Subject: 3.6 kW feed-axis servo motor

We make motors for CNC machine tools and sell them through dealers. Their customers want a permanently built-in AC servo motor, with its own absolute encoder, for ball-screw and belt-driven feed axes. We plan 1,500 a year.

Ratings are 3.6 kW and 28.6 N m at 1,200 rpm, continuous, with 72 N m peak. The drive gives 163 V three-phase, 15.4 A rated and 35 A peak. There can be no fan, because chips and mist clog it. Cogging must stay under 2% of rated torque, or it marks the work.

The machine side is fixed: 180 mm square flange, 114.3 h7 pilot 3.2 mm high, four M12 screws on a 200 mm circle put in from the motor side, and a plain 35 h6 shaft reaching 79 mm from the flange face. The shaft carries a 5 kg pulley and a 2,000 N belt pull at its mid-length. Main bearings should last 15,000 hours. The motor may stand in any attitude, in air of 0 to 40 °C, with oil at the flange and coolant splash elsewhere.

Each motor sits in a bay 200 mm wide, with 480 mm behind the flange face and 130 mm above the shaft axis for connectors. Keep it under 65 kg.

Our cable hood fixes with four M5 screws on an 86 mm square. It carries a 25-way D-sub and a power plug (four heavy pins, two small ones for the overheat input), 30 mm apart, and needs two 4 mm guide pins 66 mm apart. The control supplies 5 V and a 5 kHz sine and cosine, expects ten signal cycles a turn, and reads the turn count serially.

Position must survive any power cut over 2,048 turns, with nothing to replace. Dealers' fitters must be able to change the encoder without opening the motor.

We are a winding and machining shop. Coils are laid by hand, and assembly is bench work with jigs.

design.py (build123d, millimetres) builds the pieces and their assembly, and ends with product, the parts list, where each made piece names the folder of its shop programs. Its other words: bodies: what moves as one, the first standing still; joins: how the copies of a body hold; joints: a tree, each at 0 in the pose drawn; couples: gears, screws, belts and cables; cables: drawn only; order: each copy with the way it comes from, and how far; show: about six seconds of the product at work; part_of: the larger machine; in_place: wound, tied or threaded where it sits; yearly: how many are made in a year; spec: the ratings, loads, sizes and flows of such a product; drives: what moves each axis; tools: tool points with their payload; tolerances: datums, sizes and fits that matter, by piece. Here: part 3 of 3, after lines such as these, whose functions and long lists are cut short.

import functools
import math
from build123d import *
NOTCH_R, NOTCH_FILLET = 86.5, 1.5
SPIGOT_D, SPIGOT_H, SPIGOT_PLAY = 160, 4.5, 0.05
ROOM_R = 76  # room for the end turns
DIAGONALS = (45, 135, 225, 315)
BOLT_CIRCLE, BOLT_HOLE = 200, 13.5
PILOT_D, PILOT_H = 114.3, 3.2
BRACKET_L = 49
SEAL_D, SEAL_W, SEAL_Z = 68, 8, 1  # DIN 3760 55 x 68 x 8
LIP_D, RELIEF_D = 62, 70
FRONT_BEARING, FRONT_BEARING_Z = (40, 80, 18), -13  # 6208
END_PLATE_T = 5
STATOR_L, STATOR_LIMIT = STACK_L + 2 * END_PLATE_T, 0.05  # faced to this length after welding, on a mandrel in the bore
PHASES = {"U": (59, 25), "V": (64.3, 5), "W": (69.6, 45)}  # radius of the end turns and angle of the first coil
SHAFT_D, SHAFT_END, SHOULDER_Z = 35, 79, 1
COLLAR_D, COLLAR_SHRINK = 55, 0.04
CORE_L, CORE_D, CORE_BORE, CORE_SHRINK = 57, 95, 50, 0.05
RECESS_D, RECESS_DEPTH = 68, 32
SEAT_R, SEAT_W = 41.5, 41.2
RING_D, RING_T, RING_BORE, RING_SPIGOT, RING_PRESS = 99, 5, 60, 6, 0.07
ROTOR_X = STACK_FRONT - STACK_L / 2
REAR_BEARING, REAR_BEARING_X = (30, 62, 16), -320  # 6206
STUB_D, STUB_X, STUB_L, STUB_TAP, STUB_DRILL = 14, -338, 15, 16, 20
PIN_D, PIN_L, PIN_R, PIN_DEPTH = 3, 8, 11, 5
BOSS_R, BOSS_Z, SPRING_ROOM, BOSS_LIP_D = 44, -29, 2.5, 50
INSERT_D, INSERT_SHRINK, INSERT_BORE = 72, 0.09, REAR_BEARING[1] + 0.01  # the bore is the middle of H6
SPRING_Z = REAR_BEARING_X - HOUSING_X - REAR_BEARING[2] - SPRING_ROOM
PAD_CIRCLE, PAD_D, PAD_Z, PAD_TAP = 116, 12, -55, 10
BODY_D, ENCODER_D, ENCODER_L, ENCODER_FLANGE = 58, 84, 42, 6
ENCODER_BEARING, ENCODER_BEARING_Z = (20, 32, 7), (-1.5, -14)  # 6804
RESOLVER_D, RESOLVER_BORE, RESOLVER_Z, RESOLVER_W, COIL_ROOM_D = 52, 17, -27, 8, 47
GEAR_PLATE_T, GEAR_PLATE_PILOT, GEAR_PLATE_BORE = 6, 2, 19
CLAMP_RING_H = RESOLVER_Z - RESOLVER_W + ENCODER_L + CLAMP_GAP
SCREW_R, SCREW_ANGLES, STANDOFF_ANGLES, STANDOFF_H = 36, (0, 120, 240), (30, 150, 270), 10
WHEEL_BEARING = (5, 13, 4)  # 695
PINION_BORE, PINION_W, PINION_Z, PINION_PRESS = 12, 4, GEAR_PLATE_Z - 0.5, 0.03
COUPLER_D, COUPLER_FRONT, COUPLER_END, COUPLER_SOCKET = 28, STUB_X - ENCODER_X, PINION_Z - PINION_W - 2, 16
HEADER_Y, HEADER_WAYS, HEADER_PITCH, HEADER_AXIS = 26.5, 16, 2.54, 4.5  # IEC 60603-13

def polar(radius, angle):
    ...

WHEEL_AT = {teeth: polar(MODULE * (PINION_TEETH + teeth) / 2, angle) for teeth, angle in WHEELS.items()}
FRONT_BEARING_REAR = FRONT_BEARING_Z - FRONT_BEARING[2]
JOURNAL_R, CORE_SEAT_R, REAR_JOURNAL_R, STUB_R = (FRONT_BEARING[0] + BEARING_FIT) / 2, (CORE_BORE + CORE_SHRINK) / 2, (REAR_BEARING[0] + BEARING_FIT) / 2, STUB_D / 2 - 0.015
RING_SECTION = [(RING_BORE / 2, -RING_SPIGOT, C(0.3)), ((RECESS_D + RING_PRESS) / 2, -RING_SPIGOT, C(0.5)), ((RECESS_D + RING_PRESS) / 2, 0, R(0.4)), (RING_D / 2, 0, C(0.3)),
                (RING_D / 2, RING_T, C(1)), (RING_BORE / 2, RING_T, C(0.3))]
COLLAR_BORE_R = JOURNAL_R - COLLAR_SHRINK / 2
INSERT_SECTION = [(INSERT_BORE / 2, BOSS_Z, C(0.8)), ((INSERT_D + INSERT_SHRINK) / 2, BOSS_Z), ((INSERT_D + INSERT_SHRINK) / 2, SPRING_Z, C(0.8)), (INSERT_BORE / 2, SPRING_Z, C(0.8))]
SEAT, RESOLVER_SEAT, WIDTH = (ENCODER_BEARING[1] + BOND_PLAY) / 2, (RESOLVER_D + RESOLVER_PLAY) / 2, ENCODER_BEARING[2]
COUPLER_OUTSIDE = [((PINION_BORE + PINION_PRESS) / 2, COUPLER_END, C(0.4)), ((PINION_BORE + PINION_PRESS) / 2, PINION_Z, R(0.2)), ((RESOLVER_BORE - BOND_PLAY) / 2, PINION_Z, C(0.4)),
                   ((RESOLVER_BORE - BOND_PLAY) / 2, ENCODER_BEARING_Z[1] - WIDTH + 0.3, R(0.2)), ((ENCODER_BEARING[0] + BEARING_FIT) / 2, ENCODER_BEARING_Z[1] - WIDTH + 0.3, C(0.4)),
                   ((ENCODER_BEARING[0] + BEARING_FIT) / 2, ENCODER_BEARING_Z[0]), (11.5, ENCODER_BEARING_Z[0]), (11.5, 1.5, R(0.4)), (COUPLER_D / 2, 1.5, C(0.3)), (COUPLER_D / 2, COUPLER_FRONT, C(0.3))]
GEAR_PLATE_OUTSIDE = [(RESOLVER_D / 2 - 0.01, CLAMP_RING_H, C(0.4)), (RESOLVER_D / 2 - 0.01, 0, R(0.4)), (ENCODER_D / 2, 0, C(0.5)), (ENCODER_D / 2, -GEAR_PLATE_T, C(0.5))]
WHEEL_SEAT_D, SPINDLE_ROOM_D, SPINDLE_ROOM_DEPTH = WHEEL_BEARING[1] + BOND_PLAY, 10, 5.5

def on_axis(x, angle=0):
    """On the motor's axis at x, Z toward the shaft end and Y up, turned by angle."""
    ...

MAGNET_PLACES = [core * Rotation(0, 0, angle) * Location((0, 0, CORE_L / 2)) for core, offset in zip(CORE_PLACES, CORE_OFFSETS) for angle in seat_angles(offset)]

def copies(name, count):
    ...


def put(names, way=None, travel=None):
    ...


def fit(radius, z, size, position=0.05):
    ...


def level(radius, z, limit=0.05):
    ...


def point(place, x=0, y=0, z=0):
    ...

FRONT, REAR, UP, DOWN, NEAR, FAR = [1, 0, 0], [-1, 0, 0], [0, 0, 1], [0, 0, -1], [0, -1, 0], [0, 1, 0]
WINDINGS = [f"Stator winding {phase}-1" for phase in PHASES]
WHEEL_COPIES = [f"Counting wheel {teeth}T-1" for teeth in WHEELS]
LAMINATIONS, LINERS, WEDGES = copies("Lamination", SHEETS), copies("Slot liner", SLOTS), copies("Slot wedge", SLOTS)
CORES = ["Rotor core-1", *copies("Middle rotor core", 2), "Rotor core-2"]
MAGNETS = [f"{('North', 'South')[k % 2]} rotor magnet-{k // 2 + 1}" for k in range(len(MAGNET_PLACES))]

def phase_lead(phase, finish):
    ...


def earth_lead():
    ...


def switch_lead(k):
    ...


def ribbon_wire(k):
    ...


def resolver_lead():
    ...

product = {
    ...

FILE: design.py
    # all three windings drive all the magnets
    "drives": [{"joint": "shaft", "by": [WINDINGS[0], MAGNETS[0]], "rated": 28.6, "peak": 72, "speed": 1200 * 6, "brake": False}],
    "tools": [{"on": "Shaft-1", "at": point(on_axis(SHAFT_END)), "payload_kg": 5}],  # a coupling or pulley
    # Supply, all from the machine's servo drive, which also holds the stop circuit and the overload trip:
    #   163 V three-phase, 15.4 A rated and 35 A peak: power pins U, V, W, by leads of 2.5 mm2 to the star-connected windings
    #   earth: the leading pin, by a lead of 2.5 mm2 to its own screw in the rear housing
    #   24 V, 10 mA from the drive's overheat input: the two signal pins, by two leads to the thermal switch and back
    #   5 V, up to 80 mA: D-sub, by the 16-way ribbon to the encoder board, its three angle sensors and its RS-485 pair
    #   resolver, 5 kHz sine and cosine out and the phase signal back: D-sub, ribbon, board and a six-core lead
    "cables": [
        *[phase_lead(phase, finish) for phase, finish in zip(PHASES, ("red plastic", "white plastic", "black plastic"))],
        earth_lead(), switch_lead(0), switch_lead(1), resolver_lead(),
        *[ribbon_wire(k) for k in range(HEADER_WAYS)],
    ],
    # the leads are laid as their pieces go in, and the motor is painted before its labels go on
    "order": [
        put(LAMINATIONS[0]), *[put(name, FRONT, 2) for name in LAMINATIONS[1:]],
        put(copies("Stack bar", 4), FRONT, 245), put("End plate-1", FRONT, 10), put("End plate-2", REAR, 10),  # pressed, welded, and faced to length
        put(LINERS, FRONT, 245),
        {"put": [WINDINGS[2]], "in_place": "wound"}, put("Outer phase separator-1", FRONT, 25), put("Outer phase separator-2", REAR, 25),
        {"put": [WINDINGS[1]], "in_place": "wound"}, put("Inner phase separator-1", FRONT, 25), put("Inner phase separator-2", REAR, 25),
        {"put": [WINDINGS[0]], "in_place": "wound"},
        {"put": WEDGES, "path": [[280, 0, 0]]},
        put("Star point-1", REAR, 10), put("Thermal switch-1", REAR, 10),
        {"group": "bracket", "steps": [
            put("Front bracket-1"), put(["Front bearing outer ring-1", "Front bearing inner ring-1"], REAR, 45), put("Bearing retainer-1", REAR, 30),
            put(copies("Sealing ring", 3), FRONT, 15), put(copies("Retainer screw", 3), FRONT, 50), put("Spigot O-ring-1", REAR, 10)]},
        {"group": "rotor", "steps": [
            put("Shaft-1"), put(copies("Key", 2), FAR, 15), *[put(core, REAR, 305 - k * CORE_L) for k, core in enumerate(CORES)],
            *[put(name, [round(v, 4) for v in Plane(place).x_dir], 15) for name, place in zip(MAGNETS, MAGNET_PLACES)],
            put("Balance ring-1", FRONT, 145), put("Balance ring-2", REAR, 80), {"put": ["Rotor banding-1"], "in_place": "wound"},
            put(["Rear bearing outer ring-1", "Rear bearing inner ring-1"], REAR, 40), put("Coupler pin-1", REAR, 25),
            put("@bracket", FRONT, 135), put("Seal collar-1", FRONT, 95), put("Shaft seal-1", FRONT, 90)]},
        # the magnets pull hard to one side: a jig holds the shaft between its two centre holes, and slides the stator over it and the rear housing onto its bearing
        put("@rotor", FRONT, 335),
        {"group": "housing", "steps": [
            put("Rear housing-1"), put("Bearing insert-1", FRONT, 60), put("Wave washer-1", FRONT, 60), put("Spigot O-ring-2", FRONT, 10), put("Earth lug-1", UP, 50), put("Earth washer-1", UP, 50), put("Earth screw-1", UP, 60)]},
        put(copies("Tie rod", 4), REAR, 330), put("@housing", REAR, 80), put(copies("Spring washer", 4), REAR, 60), put(copies("Tie nut", 4), REAR, 60),
        {"group": "board", "steps": [put("Encoder board-1"), put(["Ribbon header-1", "Resolver socket-1"], REAR, 10)]},
        {"group": "gear plate", "steps": [
            put("Gear plate-1"), *[put([f"Wheel bearing outer ring-{k}", f"Wheel bearing inner ring-{k}"], REAR, 10) for k in (1, 2, 3)]]},
        {"group": "coupler", "steps": [put("Coupler-1"), put(["Encoder bearing outer ring-1", "Encoder bearing inner ring-1"], REAR, 60)]},
        {"group": "encoder", "steps": [
            put("Encoder frame-1"), put("@coupler", REAR, 55), put("Inner bearing spacer-1", REAR, 50), put("Outer bearing spacer-1", REAR, 50), put("Encoder wave washer-1", REAR, 45),
            put(["Encoder bearing outer ring-2", "Encoder bearing inner ring-2"], REAR, 45),
            put(["Resolver stator-1", "Resolver rotor-1"], REAR, 36), put("@gear plate", REAR, 22), put(copies("Gear plate screw", 3), REAR, 20),
            put("Pinion-1", REAR, 10), put(WHEEL_COPIES, REAR, 12), put(copies("Sensor magnet", 3), REAR, 6), put(copies("Standoff", 3), REAR, 15),
            put("@board", REAR, 10), put(copies("Board screw", 3), REAR, 20), put("Resolver plug-1", NEAR, 10), put("Diaphragm-1", FRONT, 12), put(copies("Diaphragm screw", 4), FRONT, 18)]},
        put("@encoder", REAR, 70), put("Coupler screw-1", REAR, 75), put(copies("Diaphragm washer", 4), REAR, 80), put(copies("Long headed bolt", 4), REAR, 80),
        # the plate is built on the bench; the pins, crimped on the motor's leads, snap in last, with the plate held over the box
        {"group": "connectors", "steps": [
            put("Connector plate-1"), put("Feedback connector-1", DOWN, 10), put("Power connector-1", DOWN, 10), put(copies("Connector screw", 4), UP, 15),
            put(copies("Post washer", 2), UP, 8), put(copies("Guide post", 2), UP, 15), put("Lead screen-1", DOWN, 20), put(copies("Post lock washer", 2), DOWN, 20), put(copies("Post nut", 2), DOWN, 20),
            put([*copies("Power pin", 3), "Earth pin-1", *copies("Signal pin", 2)], DOWN, 25)]},
        put("Plate gasket-1", UP, 10), put(copies("Plate spacer", 4), UP, 10), put("@connectors", UP, 45), put(copies("Plate screw", 4), UP, 30),
        {"put": ["Ribbon plug-1"], "path": [[0, 0, 17], [-15, 0, 0]]},
        put("Packing-1", REAR, 20), put("Cover frame-1", REAR, 20), put(copies("Cover sleeve", 4), REAR, 20), put("Packing-2", REAR, 12), put("Back cover-1", REAR, 12), put(copies("Cover screw", 4), REAR, 40),
        put(["Rating plate-1", "Sticker-1"], UP, 30),
    ],
    # The levels along the axis and the stator's faced length leave the rear bearing within 0.4 and the diaphragm within 0.5 of their places
    "tolerances": {
        "Front bracket": {"general": "ISO 2768-mK", "datums": [[0, NOTCH_R, -BRACKET_L], [0, (SPIGOT_D - SPIGOT_PLAY) / 2, -BRACKET_L - SPIGOT_H / 2]], "features": [
            fit((SPIGOT_D - SPIGOT_PLAY) / 2, -BRACKET_L - SPIGOT_H / 2, "h7"), fit(FRONT_BEARING[1] / 2, FRONT_BEARING_Z - 9, "H7"), fit(PILOT_D / 2, PILOT_H / 2, "h7"), fit(SEAL_D / 2, SEAL_Z - 4, "H8"),
            level(RELIEF_D / 2 + 2, FRONT_BEARING_Z), level(ROOM_R, 0)]},
        # the end plates' faces and registers are gauged from the mandrel in the stator's bore
        "End plate": {"general": "ISO 2768-mK", "datums": [[0, NOTCH_R, 0], [0, SPIGOT_D / 2, END_PLATE_T / 2]], "features": [
            fit(SPIGOT_D / 2, END_PLATE_T / 2, "H7", 0.03), level(NOTCH_R, END_PLATE_T, STATOR_LIMIT / 2)]},
        "Rear housing": {"general": "ISO 2768-mK", "datums": [[0, NOTCH_R, 0], [0, (SPIGOT_D - SPIGOT_PLAY) / 2, SPIGOT_H / 2]], "features": [
            fit((SPIGOT_D - SPIGOT_PLAY) / 2, SPIGOT_H / 2, "h7"), fit(INSERT_D / 2, BOSS_Z - 8, "JS6"), level(BOSS_LIP_D / 2 + 3, SPRING_Z),
            {"at": [*polar(PAD_CIRCLE / 2 + 4, DIAGONALS[0]), PAD_Z], "place": 0.05}]},
        "Bearing insert": {"general": "ISO 2768-mK", "datums": [[0, INSERT_D / 2 - 2, SPRING_Z], [0, INSERT_SECTION[1][0], BOSS_Z - 8]], "features": [
            fit(INSERT_SECTION[1][0], BOSS_Z - 8, "js6"), fit(INSERT_BORE / 2, BOSS_Z - 8, "JS6", 0.03)]},
        "Shaft": {"general": "ISO 2768-mK", "datums": [[0, JOURNAL_R + 3, FRONT_BEARING_REAR], [0, JOURNAL_R, FRONT_BEARING_Z - 9]], "features": [
            fit(SHAFT_D / 2, SHAFT_END / 2, "h6", 0.02), fit(JOURNAL_R, FRONT_BEARING_Z - 9, "js5", 0.02), fit(REAR_JOURNAL_R, REAR_BEARING_X - 8, "js5", 0.02), fit(STUB_R, STUB_X - 8, "js6", 0.02),
            fit(CORE_SEAT_R, ROTOR_X, "js6", 0.02), level(REAR_JOURNAL_R + 2, REAR_BEARING_X, 0.1), level(PIN_R, STUB_X, 0.1)]},
        **{core: {"general": "ISO 2768-mK", "datums": [[0, CORE_BORE / 2 + 4, 0], [0, CORE_BORE / 2, 10]], "features": [
            fit(CORE_BORE / 2, 10, "JS7"), fit(RECESS_D / 2, CORE_L - RING_SPIGOT / 2, "JS7")]} for core in ("Rotor core", "Middle rotor core")},
        "Balance ring": {"general": "ISO 2768-mK", "datums": [[0, SEAT_R, 0], [0, RING_SECTION[1][0], -RING_SPIGOT / 2]], "features": [fit(RING_SECTION[1][0], -RING_SPIGOT / 2, "js7")]},
        "Seal collar": {"general": "ISO 2768-mK", "datums": [[0, JOURNAL_R + 3, FRONT_BEARING_Z], [0, COLLAR_BORE_R, FRONT_BEARING_Z / 2]], "features": [
            fit(COLLAR_BORE_R, FRONT_BEARING_Z / 2, "JS6", 0.02), fit(COLLAR_D / 2, FRONT_BEARING_Z / 2, "h8", 0.02)]},
        "Coupler": {"general": "ISO 2768-mK", "datums": [[0, PIN_R, COUPLER_FRONT], [0, STUB_D / 2, COUPLER_FRONT - 8]], "features": [
            fit(STUB_D / 2, COUPLER_FRONT - 8, "JS7", 0.03), fit(COUPLER_OUTSIDE[5][0], -WIDTH / 2, "js6", 0.03), fit(COUPLER_OUTSIDE[1][0], PINION_Z - PINION_W / 2, "js6", 0.03),
            level(PIN_R, ENCODER_BEARING_Z[0])]},
        "Encoder frame": {"general": "ISO 2768-mK", "datums": [[0, SEAT + 3, 0], [0, SEAT, -WIDTH]], "features": [
            fit(SEAT, -WIDTH, "JS6", 0.02), fit(RESOLVER_SEAT, RESOLVER_Z - RESOLVER_W / 2, "JS6", 0.02), level(SEAT - 0.8, ENCODER_BEARING_Z[0]),
            level(RESOLVER_SEAT - 1.2, RESOLVER_Z), level(SCREW_R, -ENCODER_L)]},
        "Gear plate": {"general": "ISO 2768-mK", "datums": [[0, RESOLVER_D / 2 - 1.5, CLAMP_RING_H], [0, GEAR_PLATE_OUTSIDE[0][0], CLAMP_RING_H / 2]], "features": [
            fit(GEAR_PLATE_OUTSIDE[0][0], CLAMP_RING_H / 2, "js6", 0.03), level(SCREW_R + 4, 0),
            *[{"at": [*at, WHEEL_BEARING[2] / 2 - GEAR_PLATE_T], "d": WHEEL_SEAT_D, "size": "JS7", "position": 0.04, "ra": 0.8} for at in WHEEL_AT.values()]]},
        "Pinion": {"general": "ISO 2768-mK", "datums": [[0, PINION_BORE / 2 + 1.5, PINION_W], [0, PINION_BORE / 2, PINION_W / 2]], "features": [fit(PINION_BORE / 2, PINION_W / 2, "JS6", 0.02)]},
    },
    "show": [{"move": {"shaft": 720}, "seconds": 2}, {"move": {"shaft": 630}, "seconds": 0.6}, {"move": {"shaft": 540}, "seconds": 0.6},
             {"move": {"shaft": -360}, "seconds": 2}, {"move": {"shaft": 0}, "seconds": 1}],
    "spec": {
        "grams": 53000,
        "volts": 163, "watts": 3600, "rpm": 1200,
        "celsius": [0, 90], "ambient": 70,  # the body from a cold start to rated load, and the air under the cover
        "mates": [["Front bracket-1", f"PCD {BOLT_CIRCLE}"]],
        "loads": [{"joint": "shaft", "newton_metres": 72}, {"on": "Shaft-1", "newtons": 2000, "way": DOWN, "at": point(on_axis(SHAFT_END / 2))}],
    },
}
